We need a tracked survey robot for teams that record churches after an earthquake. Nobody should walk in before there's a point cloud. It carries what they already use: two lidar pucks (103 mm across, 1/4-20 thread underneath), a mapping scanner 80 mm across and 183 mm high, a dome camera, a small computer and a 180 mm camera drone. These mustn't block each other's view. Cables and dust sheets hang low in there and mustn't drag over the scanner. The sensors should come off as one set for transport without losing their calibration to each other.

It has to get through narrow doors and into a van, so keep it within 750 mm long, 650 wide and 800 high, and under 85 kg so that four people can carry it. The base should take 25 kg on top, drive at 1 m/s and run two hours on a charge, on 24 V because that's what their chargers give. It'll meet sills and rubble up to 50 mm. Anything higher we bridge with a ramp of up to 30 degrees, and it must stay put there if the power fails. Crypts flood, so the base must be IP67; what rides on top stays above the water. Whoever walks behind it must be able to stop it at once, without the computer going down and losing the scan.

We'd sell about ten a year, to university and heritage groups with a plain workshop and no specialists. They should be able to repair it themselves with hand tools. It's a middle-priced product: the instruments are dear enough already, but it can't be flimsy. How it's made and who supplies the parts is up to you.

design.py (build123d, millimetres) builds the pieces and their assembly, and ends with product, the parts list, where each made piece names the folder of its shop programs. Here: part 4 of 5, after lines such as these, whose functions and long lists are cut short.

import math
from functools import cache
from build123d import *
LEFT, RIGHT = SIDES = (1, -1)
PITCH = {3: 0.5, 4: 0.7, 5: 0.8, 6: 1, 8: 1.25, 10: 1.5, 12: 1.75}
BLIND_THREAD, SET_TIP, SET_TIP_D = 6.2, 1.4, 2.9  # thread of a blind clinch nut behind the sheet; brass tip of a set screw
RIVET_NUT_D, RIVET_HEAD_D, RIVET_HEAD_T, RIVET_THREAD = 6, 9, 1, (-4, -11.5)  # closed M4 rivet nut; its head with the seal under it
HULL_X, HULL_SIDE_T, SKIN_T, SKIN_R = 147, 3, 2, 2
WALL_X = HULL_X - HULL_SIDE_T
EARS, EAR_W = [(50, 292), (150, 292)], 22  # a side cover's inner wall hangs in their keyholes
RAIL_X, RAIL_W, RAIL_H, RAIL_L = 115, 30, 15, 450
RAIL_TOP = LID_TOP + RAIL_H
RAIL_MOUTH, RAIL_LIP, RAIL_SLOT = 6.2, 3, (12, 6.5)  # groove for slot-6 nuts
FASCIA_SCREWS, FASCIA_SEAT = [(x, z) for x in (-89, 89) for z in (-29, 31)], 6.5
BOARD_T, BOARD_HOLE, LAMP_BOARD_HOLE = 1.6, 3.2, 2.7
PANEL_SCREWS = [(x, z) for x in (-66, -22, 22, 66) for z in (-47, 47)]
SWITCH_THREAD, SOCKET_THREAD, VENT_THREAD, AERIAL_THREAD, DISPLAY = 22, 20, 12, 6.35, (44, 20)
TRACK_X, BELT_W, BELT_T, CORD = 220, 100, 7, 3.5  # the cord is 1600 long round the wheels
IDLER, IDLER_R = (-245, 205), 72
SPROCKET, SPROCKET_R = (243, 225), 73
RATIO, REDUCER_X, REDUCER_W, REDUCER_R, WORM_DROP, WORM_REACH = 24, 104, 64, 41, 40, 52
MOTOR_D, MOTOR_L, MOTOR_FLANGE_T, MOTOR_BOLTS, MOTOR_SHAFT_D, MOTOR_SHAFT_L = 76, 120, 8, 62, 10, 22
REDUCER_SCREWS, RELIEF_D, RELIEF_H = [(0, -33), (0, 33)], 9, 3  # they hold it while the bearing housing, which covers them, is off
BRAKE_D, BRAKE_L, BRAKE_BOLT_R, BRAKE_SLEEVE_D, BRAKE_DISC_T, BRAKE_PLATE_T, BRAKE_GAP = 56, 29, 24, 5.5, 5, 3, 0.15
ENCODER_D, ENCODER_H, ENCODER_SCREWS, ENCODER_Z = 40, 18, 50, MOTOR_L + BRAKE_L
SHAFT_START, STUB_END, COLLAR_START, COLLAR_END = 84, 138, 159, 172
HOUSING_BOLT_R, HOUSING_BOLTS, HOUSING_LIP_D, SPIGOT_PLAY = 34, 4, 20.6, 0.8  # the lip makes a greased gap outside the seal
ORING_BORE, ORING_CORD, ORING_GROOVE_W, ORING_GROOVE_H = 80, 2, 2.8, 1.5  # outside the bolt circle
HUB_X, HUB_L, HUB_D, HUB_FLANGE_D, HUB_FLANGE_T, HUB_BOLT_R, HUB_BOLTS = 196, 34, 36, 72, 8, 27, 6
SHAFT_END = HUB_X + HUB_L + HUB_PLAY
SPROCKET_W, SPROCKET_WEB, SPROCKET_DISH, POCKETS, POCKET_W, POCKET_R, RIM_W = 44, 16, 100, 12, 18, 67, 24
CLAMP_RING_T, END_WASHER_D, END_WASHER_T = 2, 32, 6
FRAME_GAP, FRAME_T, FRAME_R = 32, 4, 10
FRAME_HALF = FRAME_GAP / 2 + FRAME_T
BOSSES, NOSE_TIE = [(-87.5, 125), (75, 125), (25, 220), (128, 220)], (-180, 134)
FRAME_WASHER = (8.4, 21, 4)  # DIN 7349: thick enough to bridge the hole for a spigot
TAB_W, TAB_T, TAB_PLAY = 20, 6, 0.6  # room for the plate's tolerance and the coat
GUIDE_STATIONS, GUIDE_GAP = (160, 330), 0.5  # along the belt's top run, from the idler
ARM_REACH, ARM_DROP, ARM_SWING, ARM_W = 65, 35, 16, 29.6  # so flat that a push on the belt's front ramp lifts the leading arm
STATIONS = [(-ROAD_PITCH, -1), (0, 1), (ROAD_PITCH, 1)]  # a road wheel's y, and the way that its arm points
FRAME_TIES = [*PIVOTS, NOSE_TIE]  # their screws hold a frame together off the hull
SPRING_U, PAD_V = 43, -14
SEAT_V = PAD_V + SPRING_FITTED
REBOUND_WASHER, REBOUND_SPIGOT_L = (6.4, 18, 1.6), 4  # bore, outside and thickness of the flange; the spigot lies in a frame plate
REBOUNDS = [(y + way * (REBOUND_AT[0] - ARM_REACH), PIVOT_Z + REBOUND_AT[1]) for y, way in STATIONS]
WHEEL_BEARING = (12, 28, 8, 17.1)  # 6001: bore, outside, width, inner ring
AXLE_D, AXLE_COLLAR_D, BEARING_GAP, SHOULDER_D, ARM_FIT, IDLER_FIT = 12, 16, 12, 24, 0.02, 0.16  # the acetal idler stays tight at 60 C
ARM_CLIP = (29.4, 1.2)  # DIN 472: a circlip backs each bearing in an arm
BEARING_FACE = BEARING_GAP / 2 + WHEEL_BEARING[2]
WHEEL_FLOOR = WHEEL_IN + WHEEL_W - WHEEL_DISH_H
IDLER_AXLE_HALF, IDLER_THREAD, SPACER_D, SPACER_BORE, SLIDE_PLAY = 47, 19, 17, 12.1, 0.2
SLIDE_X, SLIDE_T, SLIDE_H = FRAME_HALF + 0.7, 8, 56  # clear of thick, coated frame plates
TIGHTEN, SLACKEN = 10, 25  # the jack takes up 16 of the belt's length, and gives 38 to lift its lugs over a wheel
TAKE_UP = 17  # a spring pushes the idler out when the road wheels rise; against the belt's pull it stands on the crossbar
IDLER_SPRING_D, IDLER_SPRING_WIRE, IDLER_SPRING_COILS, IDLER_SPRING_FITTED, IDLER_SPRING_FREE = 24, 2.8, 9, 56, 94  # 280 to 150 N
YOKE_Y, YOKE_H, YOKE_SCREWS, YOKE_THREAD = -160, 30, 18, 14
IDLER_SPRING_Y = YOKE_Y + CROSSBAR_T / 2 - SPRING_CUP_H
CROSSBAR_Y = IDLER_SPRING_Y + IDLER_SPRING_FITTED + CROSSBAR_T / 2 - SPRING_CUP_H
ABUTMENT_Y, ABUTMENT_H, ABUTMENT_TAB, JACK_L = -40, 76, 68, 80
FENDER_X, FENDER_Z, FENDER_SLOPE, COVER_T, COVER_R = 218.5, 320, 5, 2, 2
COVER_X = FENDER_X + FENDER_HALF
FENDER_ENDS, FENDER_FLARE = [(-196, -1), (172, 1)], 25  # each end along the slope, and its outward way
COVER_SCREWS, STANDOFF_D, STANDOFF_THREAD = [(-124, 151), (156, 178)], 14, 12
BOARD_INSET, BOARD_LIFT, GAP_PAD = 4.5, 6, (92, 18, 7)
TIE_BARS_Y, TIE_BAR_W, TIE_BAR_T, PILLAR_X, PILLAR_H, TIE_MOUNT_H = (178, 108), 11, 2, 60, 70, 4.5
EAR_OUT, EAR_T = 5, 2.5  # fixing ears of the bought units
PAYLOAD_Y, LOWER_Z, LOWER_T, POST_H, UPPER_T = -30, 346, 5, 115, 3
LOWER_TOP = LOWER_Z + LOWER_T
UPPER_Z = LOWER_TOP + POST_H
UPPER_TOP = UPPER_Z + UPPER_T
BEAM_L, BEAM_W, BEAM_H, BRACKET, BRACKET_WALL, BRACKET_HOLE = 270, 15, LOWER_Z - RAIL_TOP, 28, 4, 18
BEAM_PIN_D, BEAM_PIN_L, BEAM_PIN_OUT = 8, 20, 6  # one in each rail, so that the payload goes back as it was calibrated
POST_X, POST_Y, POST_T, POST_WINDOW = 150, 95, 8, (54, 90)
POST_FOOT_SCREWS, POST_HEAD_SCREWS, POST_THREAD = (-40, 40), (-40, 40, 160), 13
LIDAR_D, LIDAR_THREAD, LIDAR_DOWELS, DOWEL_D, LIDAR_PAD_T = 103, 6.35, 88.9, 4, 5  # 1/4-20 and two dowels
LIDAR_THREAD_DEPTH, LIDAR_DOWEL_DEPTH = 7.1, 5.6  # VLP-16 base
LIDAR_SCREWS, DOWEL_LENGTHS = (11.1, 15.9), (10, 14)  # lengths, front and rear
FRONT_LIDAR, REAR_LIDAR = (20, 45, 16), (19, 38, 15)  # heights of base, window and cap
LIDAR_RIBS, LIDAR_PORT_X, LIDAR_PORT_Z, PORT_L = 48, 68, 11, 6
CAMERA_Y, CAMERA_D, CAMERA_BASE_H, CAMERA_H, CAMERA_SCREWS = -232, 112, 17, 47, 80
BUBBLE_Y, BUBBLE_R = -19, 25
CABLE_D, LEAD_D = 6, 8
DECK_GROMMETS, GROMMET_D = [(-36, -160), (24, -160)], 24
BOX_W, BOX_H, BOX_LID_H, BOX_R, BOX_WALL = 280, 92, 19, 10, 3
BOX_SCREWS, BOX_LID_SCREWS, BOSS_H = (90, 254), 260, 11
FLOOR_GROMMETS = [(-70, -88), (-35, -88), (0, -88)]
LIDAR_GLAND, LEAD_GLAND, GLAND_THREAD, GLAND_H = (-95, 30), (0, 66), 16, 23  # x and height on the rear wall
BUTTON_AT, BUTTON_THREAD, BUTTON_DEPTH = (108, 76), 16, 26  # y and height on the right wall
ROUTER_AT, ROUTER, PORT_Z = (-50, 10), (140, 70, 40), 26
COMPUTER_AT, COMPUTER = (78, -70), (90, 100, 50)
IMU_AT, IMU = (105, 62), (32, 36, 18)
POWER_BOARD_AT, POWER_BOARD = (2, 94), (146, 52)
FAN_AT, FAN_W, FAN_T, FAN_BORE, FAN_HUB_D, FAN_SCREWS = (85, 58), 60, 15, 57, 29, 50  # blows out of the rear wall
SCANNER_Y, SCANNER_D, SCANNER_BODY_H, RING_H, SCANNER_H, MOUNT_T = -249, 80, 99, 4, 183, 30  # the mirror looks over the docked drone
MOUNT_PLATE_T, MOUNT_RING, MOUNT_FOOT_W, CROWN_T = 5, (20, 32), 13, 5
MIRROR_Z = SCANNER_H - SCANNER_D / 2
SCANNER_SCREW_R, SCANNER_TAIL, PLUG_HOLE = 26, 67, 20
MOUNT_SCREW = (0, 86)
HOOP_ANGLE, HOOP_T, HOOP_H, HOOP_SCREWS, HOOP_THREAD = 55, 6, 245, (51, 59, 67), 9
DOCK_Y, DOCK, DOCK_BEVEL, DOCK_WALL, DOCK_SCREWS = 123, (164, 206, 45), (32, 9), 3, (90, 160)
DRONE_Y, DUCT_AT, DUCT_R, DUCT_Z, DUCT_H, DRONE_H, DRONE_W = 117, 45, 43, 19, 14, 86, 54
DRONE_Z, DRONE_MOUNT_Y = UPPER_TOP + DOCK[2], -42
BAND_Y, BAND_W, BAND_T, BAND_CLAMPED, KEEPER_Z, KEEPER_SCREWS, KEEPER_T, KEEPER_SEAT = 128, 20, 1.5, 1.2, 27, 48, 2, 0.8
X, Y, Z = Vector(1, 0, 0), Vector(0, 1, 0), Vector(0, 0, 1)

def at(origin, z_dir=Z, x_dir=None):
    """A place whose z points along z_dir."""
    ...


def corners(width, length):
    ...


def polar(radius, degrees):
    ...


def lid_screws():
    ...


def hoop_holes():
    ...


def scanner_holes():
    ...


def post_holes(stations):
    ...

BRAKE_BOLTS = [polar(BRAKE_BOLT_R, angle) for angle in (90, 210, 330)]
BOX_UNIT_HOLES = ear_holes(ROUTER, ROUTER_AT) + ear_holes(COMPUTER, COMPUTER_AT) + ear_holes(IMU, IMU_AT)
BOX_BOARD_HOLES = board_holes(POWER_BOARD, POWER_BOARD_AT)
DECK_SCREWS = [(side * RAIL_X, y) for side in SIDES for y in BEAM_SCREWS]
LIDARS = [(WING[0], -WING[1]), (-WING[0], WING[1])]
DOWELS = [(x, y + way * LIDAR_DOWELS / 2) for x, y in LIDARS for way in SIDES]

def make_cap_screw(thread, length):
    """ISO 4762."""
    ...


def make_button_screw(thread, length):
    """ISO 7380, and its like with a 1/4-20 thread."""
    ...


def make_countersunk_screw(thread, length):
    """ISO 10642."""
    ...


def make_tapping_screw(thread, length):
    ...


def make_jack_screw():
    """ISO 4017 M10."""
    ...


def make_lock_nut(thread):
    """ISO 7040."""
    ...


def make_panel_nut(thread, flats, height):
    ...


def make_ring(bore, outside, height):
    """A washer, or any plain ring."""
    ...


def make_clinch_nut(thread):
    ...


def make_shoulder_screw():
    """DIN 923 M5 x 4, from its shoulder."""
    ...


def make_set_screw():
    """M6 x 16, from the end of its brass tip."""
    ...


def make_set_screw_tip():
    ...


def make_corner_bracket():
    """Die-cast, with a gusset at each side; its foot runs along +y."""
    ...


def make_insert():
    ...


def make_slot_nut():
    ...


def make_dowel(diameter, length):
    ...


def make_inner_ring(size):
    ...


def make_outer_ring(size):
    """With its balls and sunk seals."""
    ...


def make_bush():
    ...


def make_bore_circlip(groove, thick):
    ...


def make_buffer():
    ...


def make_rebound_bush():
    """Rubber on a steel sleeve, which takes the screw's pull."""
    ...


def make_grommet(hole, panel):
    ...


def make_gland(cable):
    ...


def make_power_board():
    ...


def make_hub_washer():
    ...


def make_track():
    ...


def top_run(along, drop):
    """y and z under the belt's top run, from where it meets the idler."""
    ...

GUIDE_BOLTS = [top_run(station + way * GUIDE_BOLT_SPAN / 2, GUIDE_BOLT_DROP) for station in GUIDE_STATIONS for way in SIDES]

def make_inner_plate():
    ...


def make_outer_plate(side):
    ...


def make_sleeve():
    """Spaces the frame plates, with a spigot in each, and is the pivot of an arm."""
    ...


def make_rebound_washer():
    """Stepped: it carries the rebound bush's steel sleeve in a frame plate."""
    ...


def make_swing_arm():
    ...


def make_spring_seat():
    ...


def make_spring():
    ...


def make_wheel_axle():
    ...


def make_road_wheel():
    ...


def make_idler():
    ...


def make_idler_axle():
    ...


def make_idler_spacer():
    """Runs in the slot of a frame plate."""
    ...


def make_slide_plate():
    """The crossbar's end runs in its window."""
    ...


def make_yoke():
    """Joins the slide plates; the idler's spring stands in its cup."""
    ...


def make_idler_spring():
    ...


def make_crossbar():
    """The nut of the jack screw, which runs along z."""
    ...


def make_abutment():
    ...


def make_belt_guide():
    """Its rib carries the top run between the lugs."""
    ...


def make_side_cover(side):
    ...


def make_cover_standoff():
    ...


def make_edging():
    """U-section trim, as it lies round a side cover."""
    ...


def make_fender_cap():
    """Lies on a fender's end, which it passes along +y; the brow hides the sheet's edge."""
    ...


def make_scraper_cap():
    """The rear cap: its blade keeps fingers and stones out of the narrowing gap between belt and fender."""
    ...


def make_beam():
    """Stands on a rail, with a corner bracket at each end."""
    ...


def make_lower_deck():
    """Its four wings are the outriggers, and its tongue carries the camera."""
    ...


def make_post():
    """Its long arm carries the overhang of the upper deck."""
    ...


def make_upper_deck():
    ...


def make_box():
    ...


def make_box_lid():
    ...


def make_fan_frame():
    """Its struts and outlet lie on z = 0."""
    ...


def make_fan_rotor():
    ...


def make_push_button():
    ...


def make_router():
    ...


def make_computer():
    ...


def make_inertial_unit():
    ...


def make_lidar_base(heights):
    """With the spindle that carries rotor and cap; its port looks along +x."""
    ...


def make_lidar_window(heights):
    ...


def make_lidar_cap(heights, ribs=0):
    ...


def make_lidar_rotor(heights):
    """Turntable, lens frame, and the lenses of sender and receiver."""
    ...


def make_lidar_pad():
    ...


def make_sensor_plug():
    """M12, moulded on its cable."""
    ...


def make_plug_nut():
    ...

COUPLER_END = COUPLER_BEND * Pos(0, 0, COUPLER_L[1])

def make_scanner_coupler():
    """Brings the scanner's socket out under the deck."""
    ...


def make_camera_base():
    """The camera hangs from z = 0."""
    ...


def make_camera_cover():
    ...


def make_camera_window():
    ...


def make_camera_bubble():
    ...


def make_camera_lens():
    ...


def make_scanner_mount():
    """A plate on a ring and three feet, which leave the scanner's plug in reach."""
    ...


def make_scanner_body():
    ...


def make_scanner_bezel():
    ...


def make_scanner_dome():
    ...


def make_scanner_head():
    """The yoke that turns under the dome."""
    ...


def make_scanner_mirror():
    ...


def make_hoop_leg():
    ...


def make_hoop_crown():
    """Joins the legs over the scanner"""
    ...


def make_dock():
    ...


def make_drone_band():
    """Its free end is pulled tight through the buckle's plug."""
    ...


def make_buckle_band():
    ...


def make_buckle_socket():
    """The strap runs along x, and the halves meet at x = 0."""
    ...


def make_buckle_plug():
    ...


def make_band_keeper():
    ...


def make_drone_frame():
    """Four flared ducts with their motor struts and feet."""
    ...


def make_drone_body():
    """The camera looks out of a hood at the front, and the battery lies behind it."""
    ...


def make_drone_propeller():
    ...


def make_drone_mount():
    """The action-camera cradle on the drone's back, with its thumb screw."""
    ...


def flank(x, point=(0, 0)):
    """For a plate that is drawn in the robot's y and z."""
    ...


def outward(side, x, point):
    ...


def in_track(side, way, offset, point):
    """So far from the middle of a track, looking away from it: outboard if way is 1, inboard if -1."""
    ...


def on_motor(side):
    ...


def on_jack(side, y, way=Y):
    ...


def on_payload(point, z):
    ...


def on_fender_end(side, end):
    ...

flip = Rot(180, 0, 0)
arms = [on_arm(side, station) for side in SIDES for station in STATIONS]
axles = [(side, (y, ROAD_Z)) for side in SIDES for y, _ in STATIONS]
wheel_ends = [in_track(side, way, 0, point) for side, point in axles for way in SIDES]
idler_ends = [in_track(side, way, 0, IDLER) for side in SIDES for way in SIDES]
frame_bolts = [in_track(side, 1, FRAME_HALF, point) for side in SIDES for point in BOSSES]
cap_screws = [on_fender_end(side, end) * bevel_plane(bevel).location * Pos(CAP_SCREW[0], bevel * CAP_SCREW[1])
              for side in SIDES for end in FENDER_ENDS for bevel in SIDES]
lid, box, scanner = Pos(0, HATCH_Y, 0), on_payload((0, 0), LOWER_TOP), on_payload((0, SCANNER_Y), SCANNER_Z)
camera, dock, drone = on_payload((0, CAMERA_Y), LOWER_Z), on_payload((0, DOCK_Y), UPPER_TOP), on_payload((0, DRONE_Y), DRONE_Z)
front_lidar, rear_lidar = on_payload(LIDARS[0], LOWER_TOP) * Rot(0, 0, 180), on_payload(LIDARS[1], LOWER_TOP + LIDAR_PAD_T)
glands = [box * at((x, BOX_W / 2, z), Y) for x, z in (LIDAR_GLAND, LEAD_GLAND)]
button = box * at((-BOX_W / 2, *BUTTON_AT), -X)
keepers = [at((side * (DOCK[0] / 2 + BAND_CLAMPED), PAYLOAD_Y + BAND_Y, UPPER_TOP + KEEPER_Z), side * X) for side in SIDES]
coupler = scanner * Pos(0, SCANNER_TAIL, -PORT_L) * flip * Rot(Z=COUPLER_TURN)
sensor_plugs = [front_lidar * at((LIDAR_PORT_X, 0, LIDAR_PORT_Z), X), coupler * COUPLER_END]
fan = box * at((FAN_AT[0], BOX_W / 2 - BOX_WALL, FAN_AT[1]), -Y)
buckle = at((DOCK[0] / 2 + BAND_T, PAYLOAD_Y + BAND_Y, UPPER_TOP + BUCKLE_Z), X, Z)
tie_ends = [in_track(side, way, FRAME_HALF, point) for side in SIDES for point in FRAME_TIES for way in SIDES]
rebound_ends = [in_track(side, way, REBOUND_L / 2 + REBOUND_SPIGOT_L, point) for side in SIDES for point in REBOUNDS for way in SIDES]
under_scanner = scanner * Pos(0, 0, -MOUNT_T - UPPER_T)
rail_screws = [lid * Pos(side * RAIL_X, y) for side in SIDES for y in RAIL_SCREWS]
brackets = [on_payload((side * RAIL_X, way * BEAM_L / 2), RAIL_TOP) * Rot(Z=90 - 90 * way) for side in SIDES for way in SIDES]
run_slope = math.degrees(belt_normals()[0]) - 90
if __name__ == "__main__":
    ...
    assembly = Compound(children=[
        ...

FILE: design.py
        *[in_track(side, 1, SPROCKET_WEB / 2 + CLAMP_RING_T, SPROCKET) * place * make_cap_screw(6, 25)
          for side in SIDES for place in PolarLocations(HUB_BOLT_R, HUB_BOLTS)],  # Sprocket screw
        *[outward(side, SHAFT_END, SPROCKET) * make_hub_washer() for side in SIDES],  # Hub washer
        *[outward(side, SHAFT_END + END_WASHER_T, SPROCKET) * make_cap_screw(8, 20) for side in SIDES],  # Hub screw
        *[Pos(side * TRACK_X, 0, 0) * make_track() for side in SIDES],  # Track

        *[flank(side * (TRACK_X - FRAME_HALF + FRAME_T / 2)) * make_inner_plate() for side in SIDES],  # Inner plate
        flank(TRACK_X + FRAME_HALF - FRAME_T / 2) * make_outer_plate(LEFT),  # Left outer plate-1
        flank(-TRACK_X - FRAME_HALF + FRAME_T / 2) * make_outer_plate(RIGHT),  # Right outer plate-1
        *[flank(side * TRACK_X, point) * make_sleeve() for side in SIDES for point in BOSSES + FRAME_TIES],  # Sleeve
        *[place * make_ring(*FRAME_WASHER) for place in frame_bolts],  # Frame washer
        *[place * Pos(0, 0, FRAME_WASHER[2]) * make_cap_screw(8, 60) for place in frame_bolts],  # Frame screw
        *[end * make_ring(*FRAME_WASHER) for end in tie_ends],  # Tie washer
        *[end * Pos(0, 0, FRAME_WASHER[2]) * make_cap_screw(8, 60) for end in tie_ends[::2]],  # Tie screw
        *[end * Pos(0, 0, FRAME_WASHER[2]) * make_lock_nut(8) for end in tie_ends[1::2]],  # Tie nut
        *[Pos(side * TRACK_X, *top_run(station, 0)) * Rot(run_slope, 0, 90) * make_belt_guide() for side in SIDES for station in GUIDE_STATIONS],  # Belt guide
        *[in_track(side, 1, FRAME_HALF, point) * make_cap_screw(6, 50) for side in SIDES for point in GUIDE_BOLTS],  # Guide screw
        *[in_track(side, -1, FRAME_HALF, point) * make_lock_nut(6) for side in SIDES for point in GUIDE_BOLTS],  # Guide nut
        *[arm * make_swing_arm() for arm in arms],  # Swing arm
        *[arm * at((0, 0, way * ARM_W / 2), way * Z) * make_bush() for arm in arms for way in SIDES],  # Bush
        *[arm * at((SPRING_U, SEAT_V, 0), Y) * make_spring_seat() for arm in arms],  # Spring seat
        *[arm * at((SPRING_U, PAD_V, 0), Y) * make_spring() for arm in arms],  # Spring
        *[arm * at((SPRING_U, PAD_V, 0), Y) * make_buffer() for arm in arms],  # Arm buffer
        *[arm * at((SPRING_U, SEAT_V, 0), -Y) * make_buffer() for arm in arms],  # Seat buffer
        *[flank(side * TRACK_X, point) * make_rebound_bush() for side in SIDES for point in REBOUNDS],  # Rebound bush
        *[end * make_rebound_washer() for end in rebound_ends],  # Rebound washer
        *[end * Pos(0, 0, REBOUND_WASHER[2]) * make_cap_screw(6, 55) for end in rebound_ends[::2]],  # Rebound screw
        *[end * Pos(0, 0, REBOUND_WASHER[2]) * make_lock_nut(6) for end in rebound_ends[1::2]],  # Rebound nut
        *[flank(side * TRACK_X, point) * make_wheel_axle() for side, point in axles],  # Wheel axle
        *[end * Pos(0, 0, BEARING_GAP / 2) * flip * make_bore_circlip(*ARM_CLIP) for end in wheel_ends],  # Arm circlip
        *[end * Pos(0, 0, BEARING_GAP / 2) * make_outer_ring(WHEEL_BEARING) for end in wheel_ends],  # Wheel bearing outer
        *[end * Pos(0, 0, BEARING_GAP / 2) * make_inner_ring(WHEEL_BEARING) for end in wheel_ends],  # Wheel bearing inner
        *[end * make_road_wheel() for end in wheel_ends],  # Road wheel
        *[end * Pos(0, 0, WHEEL_FLOOR) * make_ring(6.4, 18, 1.6) for end in wheel_ends],  # Wheel washer
        *[end * Pos(0, 0, WHEEL_FLOOR + 1.6) * make_button_screw(6, 16) for end in wheel_ends],  # Wheel screw
        *[flank(side * TRACK_X, IDLER) * make_idler() for side in SIDES],  # Idler
        *[flank(side * TRACK_X, IDLER) * make_idler_axle() for side in SIDES],  # Idler axle
        *[end * Pos(0, 0, BEARING_GAP / 2) * make_outer_ring(WHEEL_BEARING) for end in idler_ends],  # Idler bearing outer
        *[end * Pos(0, 0, BEARING_GAP / 2) * make_inner_ring(WHEEL_BEARING) for end in idler_ends],  # Idler bearing inner
        *[end * Pos(0, 0, BEARING_FACE) * make_idler_spacer() for end in idler_ends],  # Idler spacer
        *[end * Pos(0, 0, SLIDE_X) * make_slide_plate() for end in idler_ends],  # Slide plate
        *[end * Pos(0, 0, SLIDE_X + SLIDE_T) * make_ring(13, 24, 2.5) for end in idler_ends],  # Idler washer
        *[end * Pos(0, 0, SLIDE_X + SLIDE_T + 2.5) * make_lock_nut(12) for end in idler_ends],  # Idler nut
        *[end * Pos(YOKE_Y - IDLER[0], way * YOKE_SCREWS / 2, SLIDE_X + SLIDE_T) * make_cap_screw(6, 20)
          for end in idler_ends for way in SIDES],  # Slide screw
        *[on_jack(side, CROSSBAR_Y) * Rot(Z=90 - 90 * side) * make_crossbar() for side in SIDES],  # Crossbar
        *[on_jack(side, YOKE_Y) * make_yoke() for side in SIDES],  # Yoke
        *[on_jack(side, IDLER_SPRING_Y) * make_idler_spring() for side in SIDES],  # Idler spring
        *[in_track(side, 1, 5, (CROSSBAR_Y, IDLER[1])) * make_set_screw() for side in SIDES],  # Jack lock screw
        *[in_track(side, 1, 5, (CROSSBAR_Y, IDLER[1])) * make_set_screw_tip() for side in SIDES],  # Jack lock tip
        *[on_jack(side, ABUTMENT_Y) * Rot(0, 0, 90) * make_abutment() for side in SIDES],  # Abutment
        *[on_jack(side, ABUTMENT_Y + TAB_T + SLIDE_PLAY) * make_jack_screw() for side in SIDES],  # Jack screw
        *[on_jack(side, ABUTMENT_Y, -Y) * make_lock_nut(10) for side in SIDES],  # Thrust nut

        Pos(FENDER_X, 0, FENDER_Z) * make_side_cover(LEFT),  # Left side cover-1
        Pos(-FENDER_X, 0, FENDER_Z) * make_side_cover(RIGHT),  # Right side cover-1
        *[flank(side * (COVER_X - COVER_T / 2)) * make_edging() for side in SIDES],  # Edging
        *[on_fender_end(side, FENDER_ENDS[0]) * make_fender_cap() for side in SIDES],  # Fender cap
        *[on_fender_end(side, FENDER_ENDS[1]) * make_scraper_cap() for side in SIDES],  # Scraper cap
        *[place * Pos(0, 0, 3) * make_button_screw(4, 8) for place in cap_screws],  # Cap screw
        *[place * Pos(0, 0, -COVER_T) * flip * make_clinch_nut(4) for place in cap_screws],  # Cap nut
        *[outward(side, HULL_X + COVER_T, point) * make_clinch_nut(5) for side in SIDES for point in EARS],  # Ear nut
        *[outward(side, HULL_X, point) * flip * make_shoulder_screw() for side in SIDES for point in EARS],  # Ear screw
        *[in_track(side, 1, FRAME_HALF, point) * make_cover_standoff() for side in SIDES for point in COVER_SCREWS],  # Cover standoff
        *[in_track(side, 1, FRAME_GAP / 2, point) * flip * make_countersunk_screw(4, 12) for side in SIDES for point in COVER_SCREWS],  # Standoff screw
        *[outward(side, COVER_X, point) * make_button_screw(5, 10) for side in SIDES for point in COVER_SCREWS],  # Cover screw

        *[place * Pos(0, BRACKET_HOLE, -RAIL_LIP) * make_slot_nut() for place in brackets],  # Slot nut
        *[place * make_corner_bracket() for place in brackets],  # Corner bracket
        *[place * Pos(0, BRACKET_HOLE, BRACKET_WALL) * make_button_screw(6, 12) for place in brackets],  # Payload screw
        *[place * at((0, BRACKET_WALL, BRACKET_HOLE), Y) * make_button_screw(6, 12) for place in brackets],  # Bracket screw
        *[on_payload((side * RAIL_X, 0), RAIL_TOP) * Rot(Z=90) * make_beam() for side in SIDES],  # Beam
        *[on_payload((side * RAIL_X, 0), RAIL_TOP - BEAM_PIN_OUT) * make_dowel(BEAM_PIN_D, BEAM_PIN_L) for side in SIDES],  # Beam pin

        *[on_payload(point, LOWER_TOP) * make_countersunk_screw(6, 16) for point in DECK_SCREWS],  # Deck screw
        on_payload((0, 0), LOWER_Z) * make_lower_deck(),  # Lower deck-1
        *[box * at((side * POST_X, way * POST_Y, 0), way * X, way * Y) * make_post() for side in SIDES for way in SIDES],  # Post
        *[on_payload(point, LOWER_Z) * flip * make_button_screw(4, 16) for point in post_holes(POST_FOOT_SCREWS)],  # Post foot screw
        on_payload((0, 0), UPPER_Z) * make_upper_deck(),  # Upper deck-1
        *[on_payload(point, UPPER_TOP) * make_button_screw(4, 12) for point in post_holes(POST_HEAD_SCREWS)],  # Post head screw
        *[on_payload(point, LOWER_TOP) * make_grommet(GROMMET_D, LOWER_T) for point in DECK_GROMMETS],  # Deck grommet

        box * make_box(),  # Box-1
        *[on_payload(point, LOWER_Z) * flip * make_clinch_nut(5) for point in corners(*BOX_SCREWS)],  # Box nut
        *[box * Pos(*point, BOX_WALL) * make_button_screw(5, 12) for point in corners(*BOX_SCREWS)],  # Box screw
        box * Pos(0, 0, BOX_H) * make_box_lid(),  # Box lid-1
        *[box * Pos(*point, BOX_H) * make_insert() for point in corners(BOX_LID_SCREWS, BOX_LID_SCREWS)],  # Box insert
        *[box * Pos(*point, BOX_H + 5) * make_cap_screw(4, 12) for point in corners(BOX_LID_SCREWS, BOX_LID_SCREWS)],  # Box lid screw
        *[box * Pos(*point, BOX_WALL) * make_grommet(GROMMET_D, BOX_WALL) for point in FLOOR_GROMMETS],  # Floor grommet
        glands[0] * make_gland(CABLE_D),  # Lidar gland-1
        glands[1] * make_gland(LEAD_D),  # Lead gland-1
        button * make_push_button(),  # Payload switch-1
        *[place * Pos(0, 0, -BOX_WALL) * flip * make_panel_nut(GLAND_THREAD, 20, 4) for place in [*glands, button]],  # Wall nut
        fan * make_fan_frame(),  # Fan frame-1
        fan * make_fan_rotor(),  # Fan rotor-1
        *[fan * Pos(*point, -BOX_WALL) * flip * make_button_screw(4, 25) for point in corners(FAN_SCREWS, FAN_SCREWS)],  # Fan screw
        *[fan * Pos(*point, FAN_T) * make_lock_nut(4) for point in corners(FAN_SCREWS, FAN_SCREWS)],  # Fan nut
        box * Pos(*ROUTER_AT, BOSS_H) * make_router(),  # Router-1
        box * Pos(*COMPUTER_AT, BOSS_H) * make_computer(),  # Computer-1
        box * Pos(*IMU_AT, BOSS_H) * make_inertial_unit(),  # Inertial unit-1
        box * Pos(*POWER_BOARD_AT, BOSS_H) * make_power_board(),  # Power board-1
        *[box * Pos(*point, BOSS_H + EAR_T) * make_tapping_screw(2.9, 9.5) for point in BOX_UNIT_HOLES],  # Boss screw
        *[box * Pos(*point, BOSS_H + BOARD_T) * make_tapping_screw(2.9, 9.5) for point in BOX_BOARD_HOLES],  # Boss screw

        front_lidar * make_lidar_base(FRONT_LIDAR),  # Front lidar base-1
        front_lidar * make_lidar_window(FRONT_LIDAR),  # Front lidar window-1
        front_lidar * make_lidar_cap(FRONT_LIDAR, LIDAR_RIBS),  # Front lidar cap-1
        front_lidar * make_lidar_rotor(FRONT_LIDAR),  # Front lidar rotor-1
        rear_lidar * make_lidar_base(REAR_LIDAR),  # Rear lidar base-1
        rear_lidar * make_lidar_window(REAR_LIDAR),  # Rear lidar window-1
        rear_lidar * make_lidar_cap(REAR_LIDAR),  # Rear lidar cap-1
        rear_lidar * make_lidar_rotor(REAR_LIDAR),  # Rear lidar rotor-1
        on_payload(LIDARS[1], LOWER_TOP) * make_lidar_pad(),  # Lidar pad-1
        *[on_payload(point, LOWER_Z) * make_dowel(DOWEL_D, DOWEL_LENGTHS[0]) for point in DOWELS[:2]],  # Short dowel
        *[on_payload(point, LOWER_Z) * make_dowel(DOWEL_D, DOWEL_LENGTHS[1]) for point in DOWELS[2:]],  # Dowel
        on_payload(LIDARS[0], LOWER_Z) * flip * make_button_screw(LIDAR_THREAD, LIDAR_SCREWS[0]),  # Front lidar screw-1
        on_payload(LIDARS[1], LOWER_Z) * flip * make_button_screw(LIDAR_THREAD, LIDAR_SCREWS[1]),  # Rear lidar screw-1
        *[place * make_sensor_plug() for place in sensor_plugs],  # Sensor plug
        *[place * make_plug_nut() for place in sensor_plugs],  # Plug nut
        coupler * make_scanner_coupler(),  # Scanner coupler-1
        camera * make_camera_base(),  # Camera base-1
        camera * make_camera_cover(),  # Camera cover-1
        camera * make_camera_window(),  # Camera window-1
        camera * Pos(0, BUBBLE_Y) * make_camera_bubble(),  # Camera bubble-1
        camera * Pos(0, BUBBLE_Y) * make_camera_lens(),  # Camera lens-1
        *[camera * Pos(side * CAMERA_SCREWS / 2, 0, LOWER_T) * make_button_screw(4, 12) for side in SIDES],  # Camera screw
        scanner * Pos(0, 0, -MOUNT_T) * make_scanner_mount(),  # Scanner mount-1
        scanner * Pos(*MOUNT_SCREW) * make_cap_screw(4, 40),  # Mount screw-1
        under_scanner * Pos(*MOUNT_SCREW) * flip * make_clinch_nut(4),  # Mount nut-1
        scanner * make_scanner_body(),  # Scanner body-1
        scanner * make_scanner_bezel(),  # Scanner bezel-1
        scanner * Pos(0, 0, SCANNER_BODY_H) * make_ring(SCANNER_D - 4, SCANNER_D, RING_H),  # Scanner light ring-1
        scanner * make_scanner_dome(),  # Scanner dome-1
        scanner * make_scanner_head(),  # Scanner head-1
        scanner * at((0, 0, MIRROR_Z), X) * make_scanner_mirror(),  # Scanner mirror-1
        *[under_scanner * Pos(*point) * flip * make_cap_screw(4, 40) for point in scanner_holes()],  # Scanner screw
        *[scanner * Rot(0, 0, side * HOOP_ANGLE - 90) * Rot(90, 0, 0) * make_hoop_leg() for side in SIDES],  # Hoop leg
        *[under_scanner * Pos(*point) * flip * make_cap_screw(3, 40) for point in hoop_holes()],  # Hoop screw
        scanner * Pos(0, 0, HOOP_H) * make_hoop_crown(),  # Hoop crown-1
        *[scanner * Pos(*point, HOOP_H + CROWN_T) * make_button_screw(3, 12) for point in hoop_holes()],  # Crown screw

        dock * make_dock(),  # Dock-1
        *[dock * Pos(*point, -UPPER_T) * flip * make_tapping_screw(3.5, 13) for point in corners(*DOCK_SCREWS)],  # Dock screw
        drone * make_drone_frame(),  # Drone frame-1
        drone * make_drone_body(),  # Drone body-1
        *[drone * Pos(*point, DUCT_Z + 8) * make_drone_propeller() for point in corners(2 * DUCT_AT, 2 * DUCT_AT)],  # Drone propeller
        drone * Pos(0, DRONE_MOUNT_Y, DRONE_H) * make_drone_mount(),  # Drone camera mount-1
        on_payload((0, BAND_Y), UPPER_TOP) * make_drone_band(),  # Drone strap-1
        on_payload((0, BAND_Y), UPPER_TOP) * make_buckle_band(),  # Buckle strap-1
        buckle * make_buckle_socket(),  # Buckle socket-1
        buckle * make_buckle_plug(),  # Buckle plug-1
        *[place * make_band_keeper() for place in keepers],  # Strap keeper
        *[place * Pos(way * KEEPER_SCREWS / 2, 0, KEEPER_T) * make_tapping_screw(3.5, 13) for place in keepers for way in SIDES],  # Keeper screw
    ])

    def copies(name, count, index=0):
        """The names of the index-th set of so many copies."""
        return [f"{name}-{index * count + k + 1}" for k in range(count)]

    def made(material, finish, *names):
        return {name: {"folder": name.lower().replace(" ", "_"), "material": material, "finish": finish} for name in names}

    def standard(catalogue, *names, **more):
        return {name: {"bought": catalogue, "finish": "stainless steel", **more} for name in names}

    def unit(catalogue, material, finish, grams, *threads, **more):
        return {"bought": catalogue, "material": material, "finish": finish, "grams": grams, **({"threads": threads} if threads else {}), **more}

    def thread(male, d, start, end, point=(0, 0), pitch=None):
        return {"male": male, "d": d, "pitch": pitch or PITCH[d], "from": [*point, start], "to": [*point, end]}

    def reducer_threads(side):
        face = side * (WALL_X - REDUCER_X)
        return [thread(False, 6, face, face - side * 14, polar(HOUSING_BOLT_R, 45 + 90 * k)) for k in range(HOUSING_BOLTS)] + [
            thread(False, 4, face, face - side * 10, point) for point in REDUCER_SCREWS] + [
            {"male": False, "d": 5, "pitch": PITCH[5], "from": [-WORM_REACH, y - WORM_DROP, z], "to": [10 - WORM_REACH, y - WORM_DROP, z]}
            for y, z in corners(MOTOR_BOLTS, MOTOR_BOLTS)]

    white, black, black_plastic, smoked = "#e9e7e2 paint", "#17171a paint", "#1a1a1c plastic", "#0b0d14 plastic"
    anodised = "#17171a anodised"
    reducer = f"worm gear reducer {RATIO}:1, centres 40, hollow output 18, 40 N m"
    motor = "brushed DC motor 24 V 250 W, 3000 rpm, 0.8 N m, keyed rear shaft"
    brake = "spring-applied brake 1 N m, released by 24 V 9 W, bore 8, 56 x 29, with encoder holes"
    blower = "axial fan 60 x 60 x 15, 12 V 1.6 W, 28 m3/h"
    webbing = "webbing strap 20 mm with adjustable side-release buckle"
    round_plug = "moulded M12 plug, 8 poles"
    bonded_seal = "bonded seal M6, 6.7 x 10 x 1, nitrile, self-centring"
    set_screw = "set screw with brass tip M6 x 16, socket 3"
    encoder = "magnetic encoder 1024 lines, 5 V"
    stop = "emergency stop button 22 mm, short body, 40 mm head, twist release, 1 NC, 10 A"
    pucks = {"Front": "16-channel lidar puck with spindle motor, ribbed cap, M12 port, 9 to 32 V 10 W",
             "Rear": "16-channel lidar puck 103 x 72 with spindle motor and lead, 9 to 32 V 8 W"}
    tripod_thread = thread(False, LIDAR_THREAD, 0, LIDAR_THREAD_DEPTH, pitch=1.27)
    dome_camera = "mini dome network camera, 24 V over Ethernet, 5 W"
    mapper = "mobile mapping laser scanner with head and mirror motor, 25 m, 24 V over Ethernet, 25 W"
    copter = "ducted camera drone 180 mm with camera mount"

    pieces = {
        **made("mild steel S235", white, "Hull side", "Hull pan", "Hull deck", "Hull boss", "Bearer", "Hatch rib", "Motor shelf"),
        **made("mild steel S235", "#3c3e44 paint", "Lid"),
        **made("mild steel S235", black, "Inner plate", "Left outer plate", "Right outer plate"),
        **made("mild steel S235", "zinc steel", "Spring seat", "Abutment", "Clamp ring", "Hub washer"),
        **made("steel C45", "zinc steel", "Hub"),
        **made("alloy steel 42CrMo4", "zinc steel", "Wheel axle"),  # from quenched and tempered bar
        **made("stainless steel 420", "stainless steel", "Drive shaft"),
        **made("stainless steel 303", "stainless steel", "Sleeve", "Rebound washer", "Idler axle", "Idler spacer"),
        **made("spring steel", "zinc steel", "Spring", "Idler spring"),
        **made("aluminium 5052-H32", white, "Left side cover", "Right side cover"),
        **made("aluminium 5052-H32", "aluminium", "Battery cradle", "Battery strap", "Tie bar"),
        **made("aluminium 6061-T6", "aluminium", "Tray", "Bearing housing", "Crossbar", "Yoke", "Cover standoff"),
        **made("aluminium 6061-T6", "#85868a anodised", "Beam"),
        **made("aluminium 6061-T6", anodised, "Rail", "Swing arm", "Slide plate", "Lower deck", "Upper deck", "Post",
               "Lidar pad", "Scanner mount", "Hoop leg", "Hoop crown", "Strap keeper"),
        **made("PA6", black_plastic, "Sprocket", "Road wheel"),
        **made("acetal (POM)", black_plastic, "Idler"),
        **made("HDPE", black_plastic, "Belt guide"),
        **made("PA12", black_plastic, "Fascia", "Fender cap", "Scraper cap", "Dock"),
        **made("PA12", black, "Rear panel"),
        **made("PA12", white, "Lamp housing"),
        **made("PA12", "#a5a39e plastic", "Box", "Box lid"),
        **made("acrylic", "clear", "Lamp lens"),
        **made("foam", "black foam", "Lid gasket", "Lamp gasket", "Panel gasket", "Battery pad"),  # closed-cell EPDM sponge
        **made("FR4", "green", "Controller board", "Driver board", "Power board"),
        **made("FR4", "white", "Lamp board"),
        # Screws in metal that have no lock nut go in with medium-strength thread locker, which isn't listed as a join
        **standard("ISO7380 M3x12", "Crown screw"),
        **standard("ISO7380 M4x8", "Cap screw"),
        **standard("ISO7380 M4x12", "Post head screw", "Camera screw", "Reducer screw"),
        **standard("ISO7380 M4x16", "Fascia screw", "Panel screw", "Post foot screw"),
        **standard("ISO7380 M4x25", "Fan screw"),
        **standard("ISO7380 M5x10", "Cover screw"),
        **standard("ISO7380 M5x12", "Box screw"),
        **standard("ISO7380 M6x12", "Payload screw", "Bracket screw"),
        **standard("ISO7380 M6x16", "Wheel screw"),
        **standard("ISO4762 M3x5", "Board screw", "Tie bar screw"),
        **standard("ISO4762 M3x8", "Unit screw", "Encoder screw"),
        **standard("ISO4762 M3x35", "Brake screw"),
        **standard("ISO4762 M3x40", "Hoop screw"),
        **standard("ISO4762 M4x12", "Box lid screw"),
        **standard("ISO4762 M4x16", "Lid screw"),
        **standard("ISO4762 M4x40", "Scanner screw", "Mount screw"),
        **standard("ISO4762 M5x10", "Strap screw"),
        **standard("ISO4762 M5x16", "Motor screw"),
        **standard("ISO4762 M6x20", "Slide screw"),
        **standard("ISO4762 M6x25", "Housing screw", "Sprocket screw"),
        **standard("ISO4762 M6x50", "Guide screw"),
        **standard("ISO4762 M6x55", "Rebound screw"),
        **standard("ISO4762 M8x20", "Hub screw"),
        **standard("ISO4762 M8x60", "Frame screw", "Tie screw"),
        **standard("ISO10642 M4x12", "Standoff screw", "Rail screw"),
        **standard("ISO10642 M5x12", "Tray screw"),
        **standard("ISO10642 M6x16", "Deck screw"),
        **standard(f"ISO4017 M10x{JACK_L}", "Jack screw"),
        **standard("TAPPING 2.2x6.5", "Lamp board screw"),
        **standard("TAPPING 2.9x9.5", "Boss screw"),
        **standard("TAPPING 3.5x13", "Lamp screw", "Dock screw", "Keeper screw"),
        **standard("ISO10511 M4", "Fan nut"),
        **standard("ISO7040 M6", "Guide nut", "Rebound nut"),
        **standard("ISO7040 M8", "Tie nut"),
        **standard("ISO7040 M10", "Thrust nut"),
        **standard("ISO7040 M12", "Idler nut"),
        **standard("ISO7089 M12", "Idler washer"),
        **standard(f"ISO2338 {BEAM_PIN_D}x{BEAM_PIN_L}", "Beam pin"),
        **standard("CLINCH M4", "Cap nut", "Mount nut"),
        **standard("CLINCH M5", "Ear nut", "Box nut"),
        # Both rings of each bearing are pressed, which takes up the greater clearance of a C3
        **standard("BEARING 6004", "Drive bearing outer", "Drive bearing inner", suffix="2RS C3"),
        **standard("BEARING 6001", "Wheel bearing outer", "Wheel bearing inner", "Idler bearing outer", "Idler bearing inner", suffix="2RS C3"),
        "Box insert": {"bought": "INSERT M4x8"},
        "O-ring": {"bought": f"ORING {ORING_BORE}x{ORING_CORD}"},
        **{name: unit("thick washer DIN 7349 M8, 21 x 4, zinc steel", "mild steel", "zinc steel", 9.1)
           for name in ("Frame washer", "Tie washer")},
        "Wheel washer": unit("large or penny washer ISO7093 M6, 18 x 1.6, zinc steel", "mild steel", "zinc steel", 2.79),
        **{f"{end} lidar screw": unit(f"button head screw 1/4-20 x {inches}", "stainless steel 304", "stainless steel", 5,
                                      thread(True, LIDAR_THREAD, 0, -length, pitch=1.27))
           for end, inches, length in zip(pucks, ("7/16", "5/8"), LIDAR_SCREWS)},
        **{name: unit(f"half-length grooved pin ISO 8745 4 x {length}", "stainless steel 303", "stainless steel", length / 10)
           for name, length in zip(("Short dowel", "Dowel"), DOWEL_LENGTHS)},
        "Hull nut": unit("blind rivet nut M4, closed end, knurled, with a seal under its head", "stainless steel 304", "stainless steel",
                         1.8, thread(False, 4, *RIVET_THREAD)),
        "Rail nut": unit("blind self-clinching nut M4, closed end", "steel", "zinc steel", 1.5, thread(False, 4, -0.9, BLIND_THREAD)),
        "Ear screw": unit("shoulder screw DIN 923 M5 x 4", "stainless steel 303", "stainless steel", 4, thread(True, 5, 0, -7)),
        **{name: unit("aluminium round spacer M4 x 2, plain, outside 8", "aluminium", "aluminium", 0.2) for name in ("Lid spacer", "Panel spacer")},
        "Housing seal ring": unit(bonded_seal, "mild steel", "zinc steel", 0.2),
        "Housing seal lip": unit(bonded_seal, "rubber", "black rubber", 0.02),
        **{f"{kind} seal": unit(f"flat sealing washer for a {d} mm thread, 1 thick, EPDM", "rubber EPDM", "black rubber", 0.3)
           for kind, d in (("Switch", SWITCH_THREAD), ("Socket", SOCKET_THREAD), ("Aerial", AERIAL_THREAD), ("Vent", VENT_THREAD))},
        "Jack lock screw": unit(set_screw, "steel", "blackened steel", 2.29, thread(True, 6, SET_TIP, 16)),
        "Jack lock tip": unit(set_screw, "brass", "brass", 0.16),
        "Corner bracket": unit("die-cast corner bracket 28 x 28 x 28 for M6", "aluminium", "#85868a paint", 20),
        "Slot nut": unit("T-slot nut, slot 6, M6, slide-in, steel", "mild steel", "zinc steel", 6, thread(False, 6, 0.9, -5)),
        **{name: unit(f"brass board pillar M3, {height} high, with a 6 mm stud", "brass", "brass", grams,
                      thread(True, 3, 0, -6), thread(False, 3, height, height - 4.5))
           for name, height, grams in (("Board standoff", BOARD_LIFT, 1.4), ("Tie bar pillar", PILLAR_H, 15))},
        "Tie mount": unit("self-adhesive cable tie mount 19 x 19", "PA6", "white plastic", 1),
        "Bush": unit("flanged plain bush 16 x 18 x 12, flange 24, plastic", "filled pa6 with solid lubricant", "dark grey plastic", 1.22),
        "Reducer key": unit("parallel key DIN6885 A 6 x 6 x 32, steel C45", "steel C45", "bright steel", 8.68),
        "Hub key": unit("parallel key DIN6885 A 6 x 6 x 25, steel C45", "steel C45", "bright steel", 6.7),
        "Bore circlip": unit("bore circlip DIN 472 42 x 1.75, groove 44.5 x 1.85", "spring steel", "blackened spring steel", 5.4, flexible=True),
        "Arm circlip": unit("bore circlip DIN 472 28 x 1.2, groove 29.4 x 1.3", "spring steel", "blackened spring steel", 1.8, flexible=True),
        "Shaft circlip": unit("shaft circlip DIN 471 20 x 1.2, groove 19 x 1.3, stainless", "stainless spring steel 301", "stainless steel",
                              1.3, flexible=True),
        "Shaft seal": unit("rotary shaft seal 20 x 35 x 7, type AS with dust lip, nbr", "rubber", "black rubber", 10),
        "Rebound bush": unit("rubber stop roller 14 x 32, bonded on a steel sleeve for M6", "rubber NR", "black rubber", 15),
        **{name: unit("conical rubber buffer 18 x 30, polyurethane 95 Shore A, stud M6 x 8", "rubber PU", "black rubber", 12, thread(True, 6, 0, -8))
           for name in ("Arm buffer", "Seat buffer")},
        "Track": unit("corded rubber track belt 100 x 40 x 40, chevron tread", "rubber NR", "black rubber", 2100),
        "Edging": unit("U-section rubber edge trim 10 x 6 for 2 mm sheet", "rubber EPDM", "#b5232a plastic", 45),
        "Left reducer case": unit(reducer, "aluminium", "aluminium", 1200, *reducer_threads(LEFT)),
        "Right reducer case": unit(reducer, "aluminium", "aluminium", 1200, *reducer_threads(RIGHT)),
        "Reducer wheel": unit(reducer, "bronze", "bronze", 700),
        "Reducer worm": unit(reducer, "steel", "bright steel", 150),
        "Motor stator": unit(motor, "steel", black, 1400, *[thread(False, 3, MOTOR_L, MOTOR_L - 7, point) for point in BRAKE_BOLTS]),
        "Motor rotor": unit(motor, "steel", "copper", 900),
        "Brake body": unit(brake, "steel", "zinc steel", 254,
                           *[thread(False, 3, BRAKE_L, BRAKE_L - 7, (way * ENCODER_SCREWS / 2, 0)) for way in SIDES]),
        "Brake plate": unit(brake, "steel", "bright steel", 51),
        "Brake disc": unit(brake, "phenolic laminate", "dark grey plastic", 25),
        "Encoder": unit(encoder, "PA6", black_plastic, 25),
        "Encoder magnet": unit(encoder, "ferrite", "dark grey plastic", 12),
        "Battery": unit("lithium battery pack 24 V 30 Ah, 60 A, with protection circuit and thermistor", "ABS", "#23508f plastic", 7000),
        "Thermal pad": unit("silicone thermal gap pad 92 x 18 x 7, 3 W/m K", "silicone rubber", "grey rubber", 25),
        "Fuse block": unit("fuse and relay block with negative bus, fuses: main 60 A, each drive 30, charge 15, payload 7.5, control 3; "
                           "payload relay 20 A, coil 24 V with freewheel diode", "PA6", black_plastic, 220),
        "Contactor": unit("DC contactor, 2 poles of 50 A, coil 24 V 3 W", "PA6", "grey plastic", 160),
        "Receiver": unit("radio receiver 2.4 GHz, serial output, 5 V", "ABS", black_plastic, 18),
        "Stop switch": unit(stop, "PA6", "yellow plastic", 30, thread(True, SWITCH_THREAD, 0, -14, pitch=1.5)),
        "Stop head": unit(stop, "PA6", "red plastic", 14),
        "Key switch": unit("key switch 22 mm, short body, maintained, 1 NO, 10 A", "zinc alloy", "chrome",
                           55, thread(True, SWITCH_THREAD, 0, -14, pitch=1.5)),
        "Switch nut": unit("fixing ring M22 x 1.5", "PA6", "grey plastic", 3, thread(False, SWITCH_THREAD, 0, 6, pitch=1.5)),
        "Charge socket": unit("circular panel socket 20 mm, 2 poles, 20 A, IP67", "zinc alloy", "nickel",
                              20, thread(True, SOCKET_THREAD, 12, -12, pitch=1)),
        "Outlet socket": unit("circular panel socket 20 mm, 4 poles, 20 A, IP67", "zinc alloy", "nickel",
                              20, thread(True, SOCKET_THREAD, 12, -12, pitch=1)),
        "Socket nut": unit("thin nut M20 x 1", "brass", "nickel", 4, thread(False, SOCKET_THREAD, 0, 3, pitch=1)),
        "Socket cap": unit("sealing cap M20 x 1", "PA6", black_plastic, 3, thread(False, SOCKET_THREAD, 3, 12, pitch=1)),
        "Outlet plug": unit("angled circular plug 20 mm, 4 poles, 20 A, IP67", "PA6", black_plastic, 35,
                            thread(False, SOCKET_THREAD, 3, 12, pitch=1)),
        "Battery display": unit("potted battery display 10 to 100 V, 0.2 W", "ABS", smoked, 20),
        "Aerial": unit("stub aerial 2.4 GHz, bulkhead, with lead", "ABS", black_plastic, 8, thread(True, AERIAL_THREAD, 0, -10, pitch=0.7)),
        "Aerial nut": unit("thin nut 1/4-36", "brass", "brass", 0.4, thread(False, AERIAL_THREAD, 0, 2, pitch=0.7)),
        "Vent": unit("membrane vent M12 x 1.5, IP68", "PA6", black_plastic, 3, thread(True, VENT_THREAD, 0, -8, pitch=1.5)),
        "Vent nut": unit("locknut M12 x 1.5, nylon", "PA6", black_plastic, 1, thread(False, VENT_THREAD, 0, 4, pitch=1.5)),
        "Deck grommet": unit("rubber grommet for a 24 mm hole, 5 mm panel", "rubber", "black rubber", 4, flexible=True),
        "Floor grommet": unit("rubber grommet for a 24 mm hole, 3 mm panel", "rubber", "black rubber", 3, flexible=True),
        **{name: unit("nylon cable gland M16, cable 4.5 to 10 mm", "PA6", black_plastic, 6, thread(True, GLAND_THREAD, 0, -8, pitch=1.5))
           for name in ("Lidar gland", "Lead gland")},
        "Payload switch": unit("latching push switch 16 mm, 24 V 10 A", "stainless steel 304", "stainless steel",
                               18, thread(True, BUTTON_THREAD, 0, -12, pitch=1.5)),
        "Wall nut": unit("locknut M16 x 1.5, nylon", "PA6", black_plastic, 1.3, thread(False, GLAND_THREAD, 0, 4, pitch=1.5)),
        "Fan frame": unit(blower, "PBT", black_plastic, 24),
        "Fan rotor": unit(blower, "PBT", black_plastic, 17),
        "Router": unit("wireless router with 5-port Ethernet switch, passive power over Ethernet, 24 V 6 W", "aluminium", "dark grey paint", 380),
        "Computer": unit("fanless embedded computer with CAN port, 12 V 20 W", "aluminium", anodised, 750),
        "Inertial unit": unit("inertial sensor with USB lead, 5 V 0.5 W", "aluminium", "orange paint", 45),
        "Front lidar base": unit(pucks["Front"], "aluminium", "aluminium", 330, tripod_thread, {
            "male": True, "d": 12, "pitch": 1, "from": [LIDAR_PORT_X - PORT_L, 0, LIDAR_PORT_Z], "to": [LIDAR_PORT_X, 0, LIDAR_PORT_Z]}),
        "Rear lidar base": unit(pucks["Rear"], "aluminium", "aluminium", 330, tripod_thread),
        **{f"{end} lidar window": unit(name, "PC", smoked, 45) for end, name in pucks.items()},
        **{f"{end} lidar cap": unit(name, "aluminium", "aluminium", 170) for end, name in pucks.items()},
        **{f"{end} lidar rotor": unit(name, "aluminium", anodised, 285) for end, name in pucks.items()},
        "Sensor plug": unit(round_plug, "TPU", black_plastic, 14),
        "Plug nut": unit(round_plug, "brass", "nickel", 6, thread(False, 12, -PORT_L, 0, pitch=1)),
        "Scanner coupler": unit("moulded M12 coupler, 8 poles, plug to socket", "TPU", black_plastic, 24, thread(False, 12, -PORT_L, 0, pitch=1), {
            "male": True, "d": 12, "pitch": 1, "from": (COUPLER_END * Pos(0, 0, -PORT_L)).position, "to": COUPLER_END.position}),
        "Drone strap": unit(webbing, "fabric", "black fabric", 7),
        "Buckle strap": unit(webbing, "fabric", "black fabric", 1),
        "Buckle socket": unit(webbing, "acetal (POM)", black_plastic, 3),
        "Buckle plug": unit(webbing, "acetal (POM)", black_plastic, 3),
        "Camera base": unit(dome_camera, "aluminium", white, 200, *[thread(False, 4, 0, -9, (side * CAMERA_SCREWS / 2, 0)) for side in SIDES]),
        "Camera cover": unit(dome_camera, "aluminium", white, 130),
        "Camera window": unit(dome_camera, "PC", smoked, 1),
        "Camera bubble": unit(dome_camera, "PC", "clear", 14),
        "Camera lens": unit(dome_camera, "ABS", black_plastic, 55),
        "Scanner body": unit(mapper, "aluminium", black, 500, thread(True, 12, 0, -PORT_L, (0, SCANNER_TAIL), 1),
                             *[thread(False, 4, 0, 10, point) for point in scanner_holes()]),
        "Scanner bezel": unit(mapper, "aluminium", "#5c5a55 paint", 8),
        "Scanner light ring": unit(mapper, "PC", "#2cf08a plastic", 3),
        "Scanner dome": unit(mapper, "PC", smoked, 55),
        "Scanner head": unit(mapper, "aluminium", anodised, 105),
        "Scanner mirror": unit(mapper, "aluminium", "chrome", 19),
        "Drone frame": unit(copter, "PC", "#2a2b2f plastic", 120, prop=True),
        "Drone body": unit(copter, "PC", "#222327 plastic", 282, prop=True),
        "Drone propeller": unit(copter, "PC", "dark grey plastic", 2, prop=True),
        "Drone camera mount": unit(copter, "PC", black_plastic, 25, prop=True),
    }

    # Each side's copies follow one another, left first; so do the six suspension stations.
    hands = list(zip(range(2), SIDES, ("left", "right")))
    stations = [(3 * i + j, side, f"{hand} {place}", y, way)
                for i, side, hand in hands for j, (place, (y, way)) in enumerate(zip(("front", "middle", "rear"), STATIONS))]
    hull_nuts = copies("Hull nut", len(lid_screws()) + len(FASCIA_SCREWS) + len(PANEL_SCREWS))
    bodies, joints, couples, stops, springs, drives = {"hull": ["Hull pan-1"]}, [], [], [], [], []
    joins = [
        ["Hull deck-1", "Hull pan-1", "weld"],  # TIG seams all round
        *[[side, skin, "weld"] for side in copies("Hull side", 2) for skin in ("Hull deck-1", "Hull pan-1")],
        *[[bearer, "Hull pan-1", "weld"] for bearer in copies("Bearer", 2)],
        *[[rib, "Hull deck-1", "weld"] for rib in copies("Hatch rib", 2)],
        *[[shelf, side, "weld"] for shelf, side in zip(copies("Motor shelf", 2), copies("Hull side", 2))],
        *[[nut, "Hull deck-1", "crimp"] for nut in hull_nuts],
        # A clinch nut holds by the sheet that flows into its undercut, and a grooved pin by its ridges; neither is drawn
        *[[nut, "Lid-1", "press"] for nut in copies("Rail nut", len(rail_screws))],  # bedded in sealant, after the coat
        *[[name, "Lower deck-1", "press"] for name in copies("Box nut", 4) + copies("Short dowel", 2) + copies("Dowel", 2)],
        *[[pin, beam, "press"] for pin, beam in zip(copies("Beam pin", 2), copies("Beam", 2))], ["Mount nut-1", "Upper deck-1", "press"],
        *[[insert, "Box-1", "press"] for insert in copies("Box insert", 4)],  # knurled, and melted in with a hot tip
        ["Lamp lens-1", "Lamp housing-1", "glue"], ["Battery display-1", "Rear panel-1", "glue"], ["Battery pad-1", "Battery cradle-1", "glue"],
        *[[mount, "Hull side-2", "glue"] for mount in copies("Tie mount", 3)],
        ["Tie mount-4", "Hull deck-1", "glue"], ["Tie mount-5", "Lower deck-1", "glue"],
        ["Thermal pad-1", "Tray-1", "glue"],  # it only clings by its own tack, and the board squeezes it
        ["Drone frame-1", "Dock-1", "rests"],  # its feet stand in cups, and the buckled strap holds it down
        ["Strap keeper-1", "Buckle strap-1", "clamp"], ["Strap keeper-2", "Drone strap-1", "clamp"],
    ]

    for i, side, hand in hands:
        n, cover = i + 1, f"{hand.title()} side cover-1"
        on_shaft = ("Drive shaft", "Sprocket", "Clamp ring", "Hub", "Hub key", "Hub washer", "Hub screw",
                    "Shaft circlip", "Reducer key", "Reducer wheel")
        bodies[f"{hand} sprocket"] = [
            *[f"{name}-{n}" for name in on_shaft], *copies("Sprocket screw", HUB_BOLTS, i), *copies("Drive bearing inner", 2, i)]
        bodies[f"{hand} rotor"] = [f"{name}-{n}" for name in ("Motor rotor", "Reducer worm", "Brake disc", "Encoder magnet")]
        bodies[f"{hand} crossbar"] = [f"Crossbar-{n}", f"Jack lock screw-{n}", f"Jack lock tip-{n}"]
        bodies[f"{hand} fork"] = [f"Yoke-{n}", f"Idler axle-{n}", *copies("Slide screw", 4, i)] + [
            copy for name in ("Slide plate", "Idler spacer", "Idler washer", "Idler nut", "Idler bearing inner") for copy in copies(name, 2, i)]
        bodies[f"{hand} idler"] = [f"Idler-{n}", *copies("Idler bearing outer", 2, i)]
        bodies[f"{hand} jack"] = [f"Jack screw-{n}", f"Thrust nut-{n}"]
        joints += [
            {"name": f"{hand} sprocket", "type": "hinge", "on": "hull", "moves": f"{hand} sprocket", "at": [side * COLLAR_END, *SPROCKET], "axis": X},
            {"name": f"{hand} rotor", "type": "hinge", "on": "hull", "moves": f"{hand} rotor", "at": on_motor(side).position, "axis": Y},
            {"name": f"{hand} jack", "type": "hinge", "on": "hull", "moves": f"{hand} jack", "at": on_jack(side, ABUTMENT_Y).position, "axis": -Y,
             "range": [-360 * TIGHTEN / PITCH[10], 360 * SLACKEN / PITCH[10]], "holds_by": [f"Jack lock tip-{n}", f"Jack screw-{n}"]},
            {"name": f"{hand} tension", "type": "slide", "on": "hull", "moves": f"{hand} crossbar", "at": on_jack(side, CROSSBAR_Y).position,
             "axis": Y, "range": [-TIGHTEN, SLACKEN]},
            {"name": f"{hand} take-up", "type": "slide", "on": f"{hand} crossbar", "moves": f"{hand} fork", "at": on_jack(side, YOKE_Y).position,
             "axis": Y, "range": [-TAKE_UP, 0], "after": {f"{hand} {place} arm": ARM_SWING for place in ("front", "middle", "rear")}},
            {"name": f"{hand} idler", "type": "hinge", "on": f"{hand} fork", "moves": f"{hand} idler", "at": [side * TRACK_X, *IDLER], "axis": X},
        ]
        couples += [
            {"follows": f"{hand} rotor", "drive": f"{hand} sprocket", "ratio": RATIO,
             "between": [f"Reducer worm-{n}", f"Reducer wheel-{n}"], "unit": True},
            {"follows": f"{hand} idler", "drive": f"{hand} sprocket", "between": [f"Idler-{n}", f"Sprocket-{n}"], "belt": f"Track-{n}"},
            {"follows": f"{hand} tension", "drive": f"{hand} jack", "ratio": PITCH[10] / 360, "between": [f"Crossbar-{n}", f"Jack screw-{n}"]},
        ]
        stops += [{"joint": f"{hand} tension", "at": end, "between": [f"Crossbar-{n}", f"Inner plate-{n}"]} for end in (-TIGHTEN, SLACKEN)]
        stops += [{"joint": f"{hand} take-up", "at": end, "between": [f"Slide plate-{2 * n}", f"Crossbar-{n}"]} for end in (-TAKE_UP, 0)]
        springs.append({"copy": f"Idler spring-{n}", "from": [f"{hand} crossbar", on_jack(side, IDLER_SPRING_Y + IDLER_SPRING_FITTED).position],
                        "to": [f"{hand} fork", on_jack(side, IDLER_SPRING_Y).position]})
        # 0.8 N m x 24 x 78% = 15 N m; the peak takes 28 A, and the bridge trips at 30; 3000 rpm / 24 on a pitch circle of 153 is 1 m/s
        # Without power the brake closes: 1 N m at the motor, where a 30 degree slope asks 0.45
        drives.append({"joint": f"{hand} sprocket", "by": [f"Motor stator-{n}", f"Motor rotor-{n}"], "rated": 15, "peak": 32, "speed": 750,
                       "brake": True})
        joins += [
            *[[boss, f"Hull side-{n}", "weld"] for boss in copies("Hull boss", len(BOSSES), i)],
            *[[ring, f"Bearing housing-{n}", "press"] for ring in [*copies("Drive bearing outer", 2, i), f"Shaft seal-{n}"]],
            *[[ring, f"Drive shaft-{n}", "press"] for ring in copies("Drive bearing inner", 2, i)],
            *[[ring, f"Idler-{n}", "press"] for ring in copies("Idler bearing outer", 2, i)],
            *[[ring, f"Idler axle-{n}", "press"] for ring in copies("Idler bearing inner", 2, i)],
            *[[nut, cover, "press"] for nut in copies("Cap nut", 4, i) + copies("Ear nut", 2, i)],
            [f"Encoder magnet-{n}", f"Motor rotor-{n}", "press"], [f"Edging-{n}", cover, "glue"],
            [f"Thrust nut-{n}", f"Jack screw-{n}", "glue"],  # high-strength thread locker
        ]
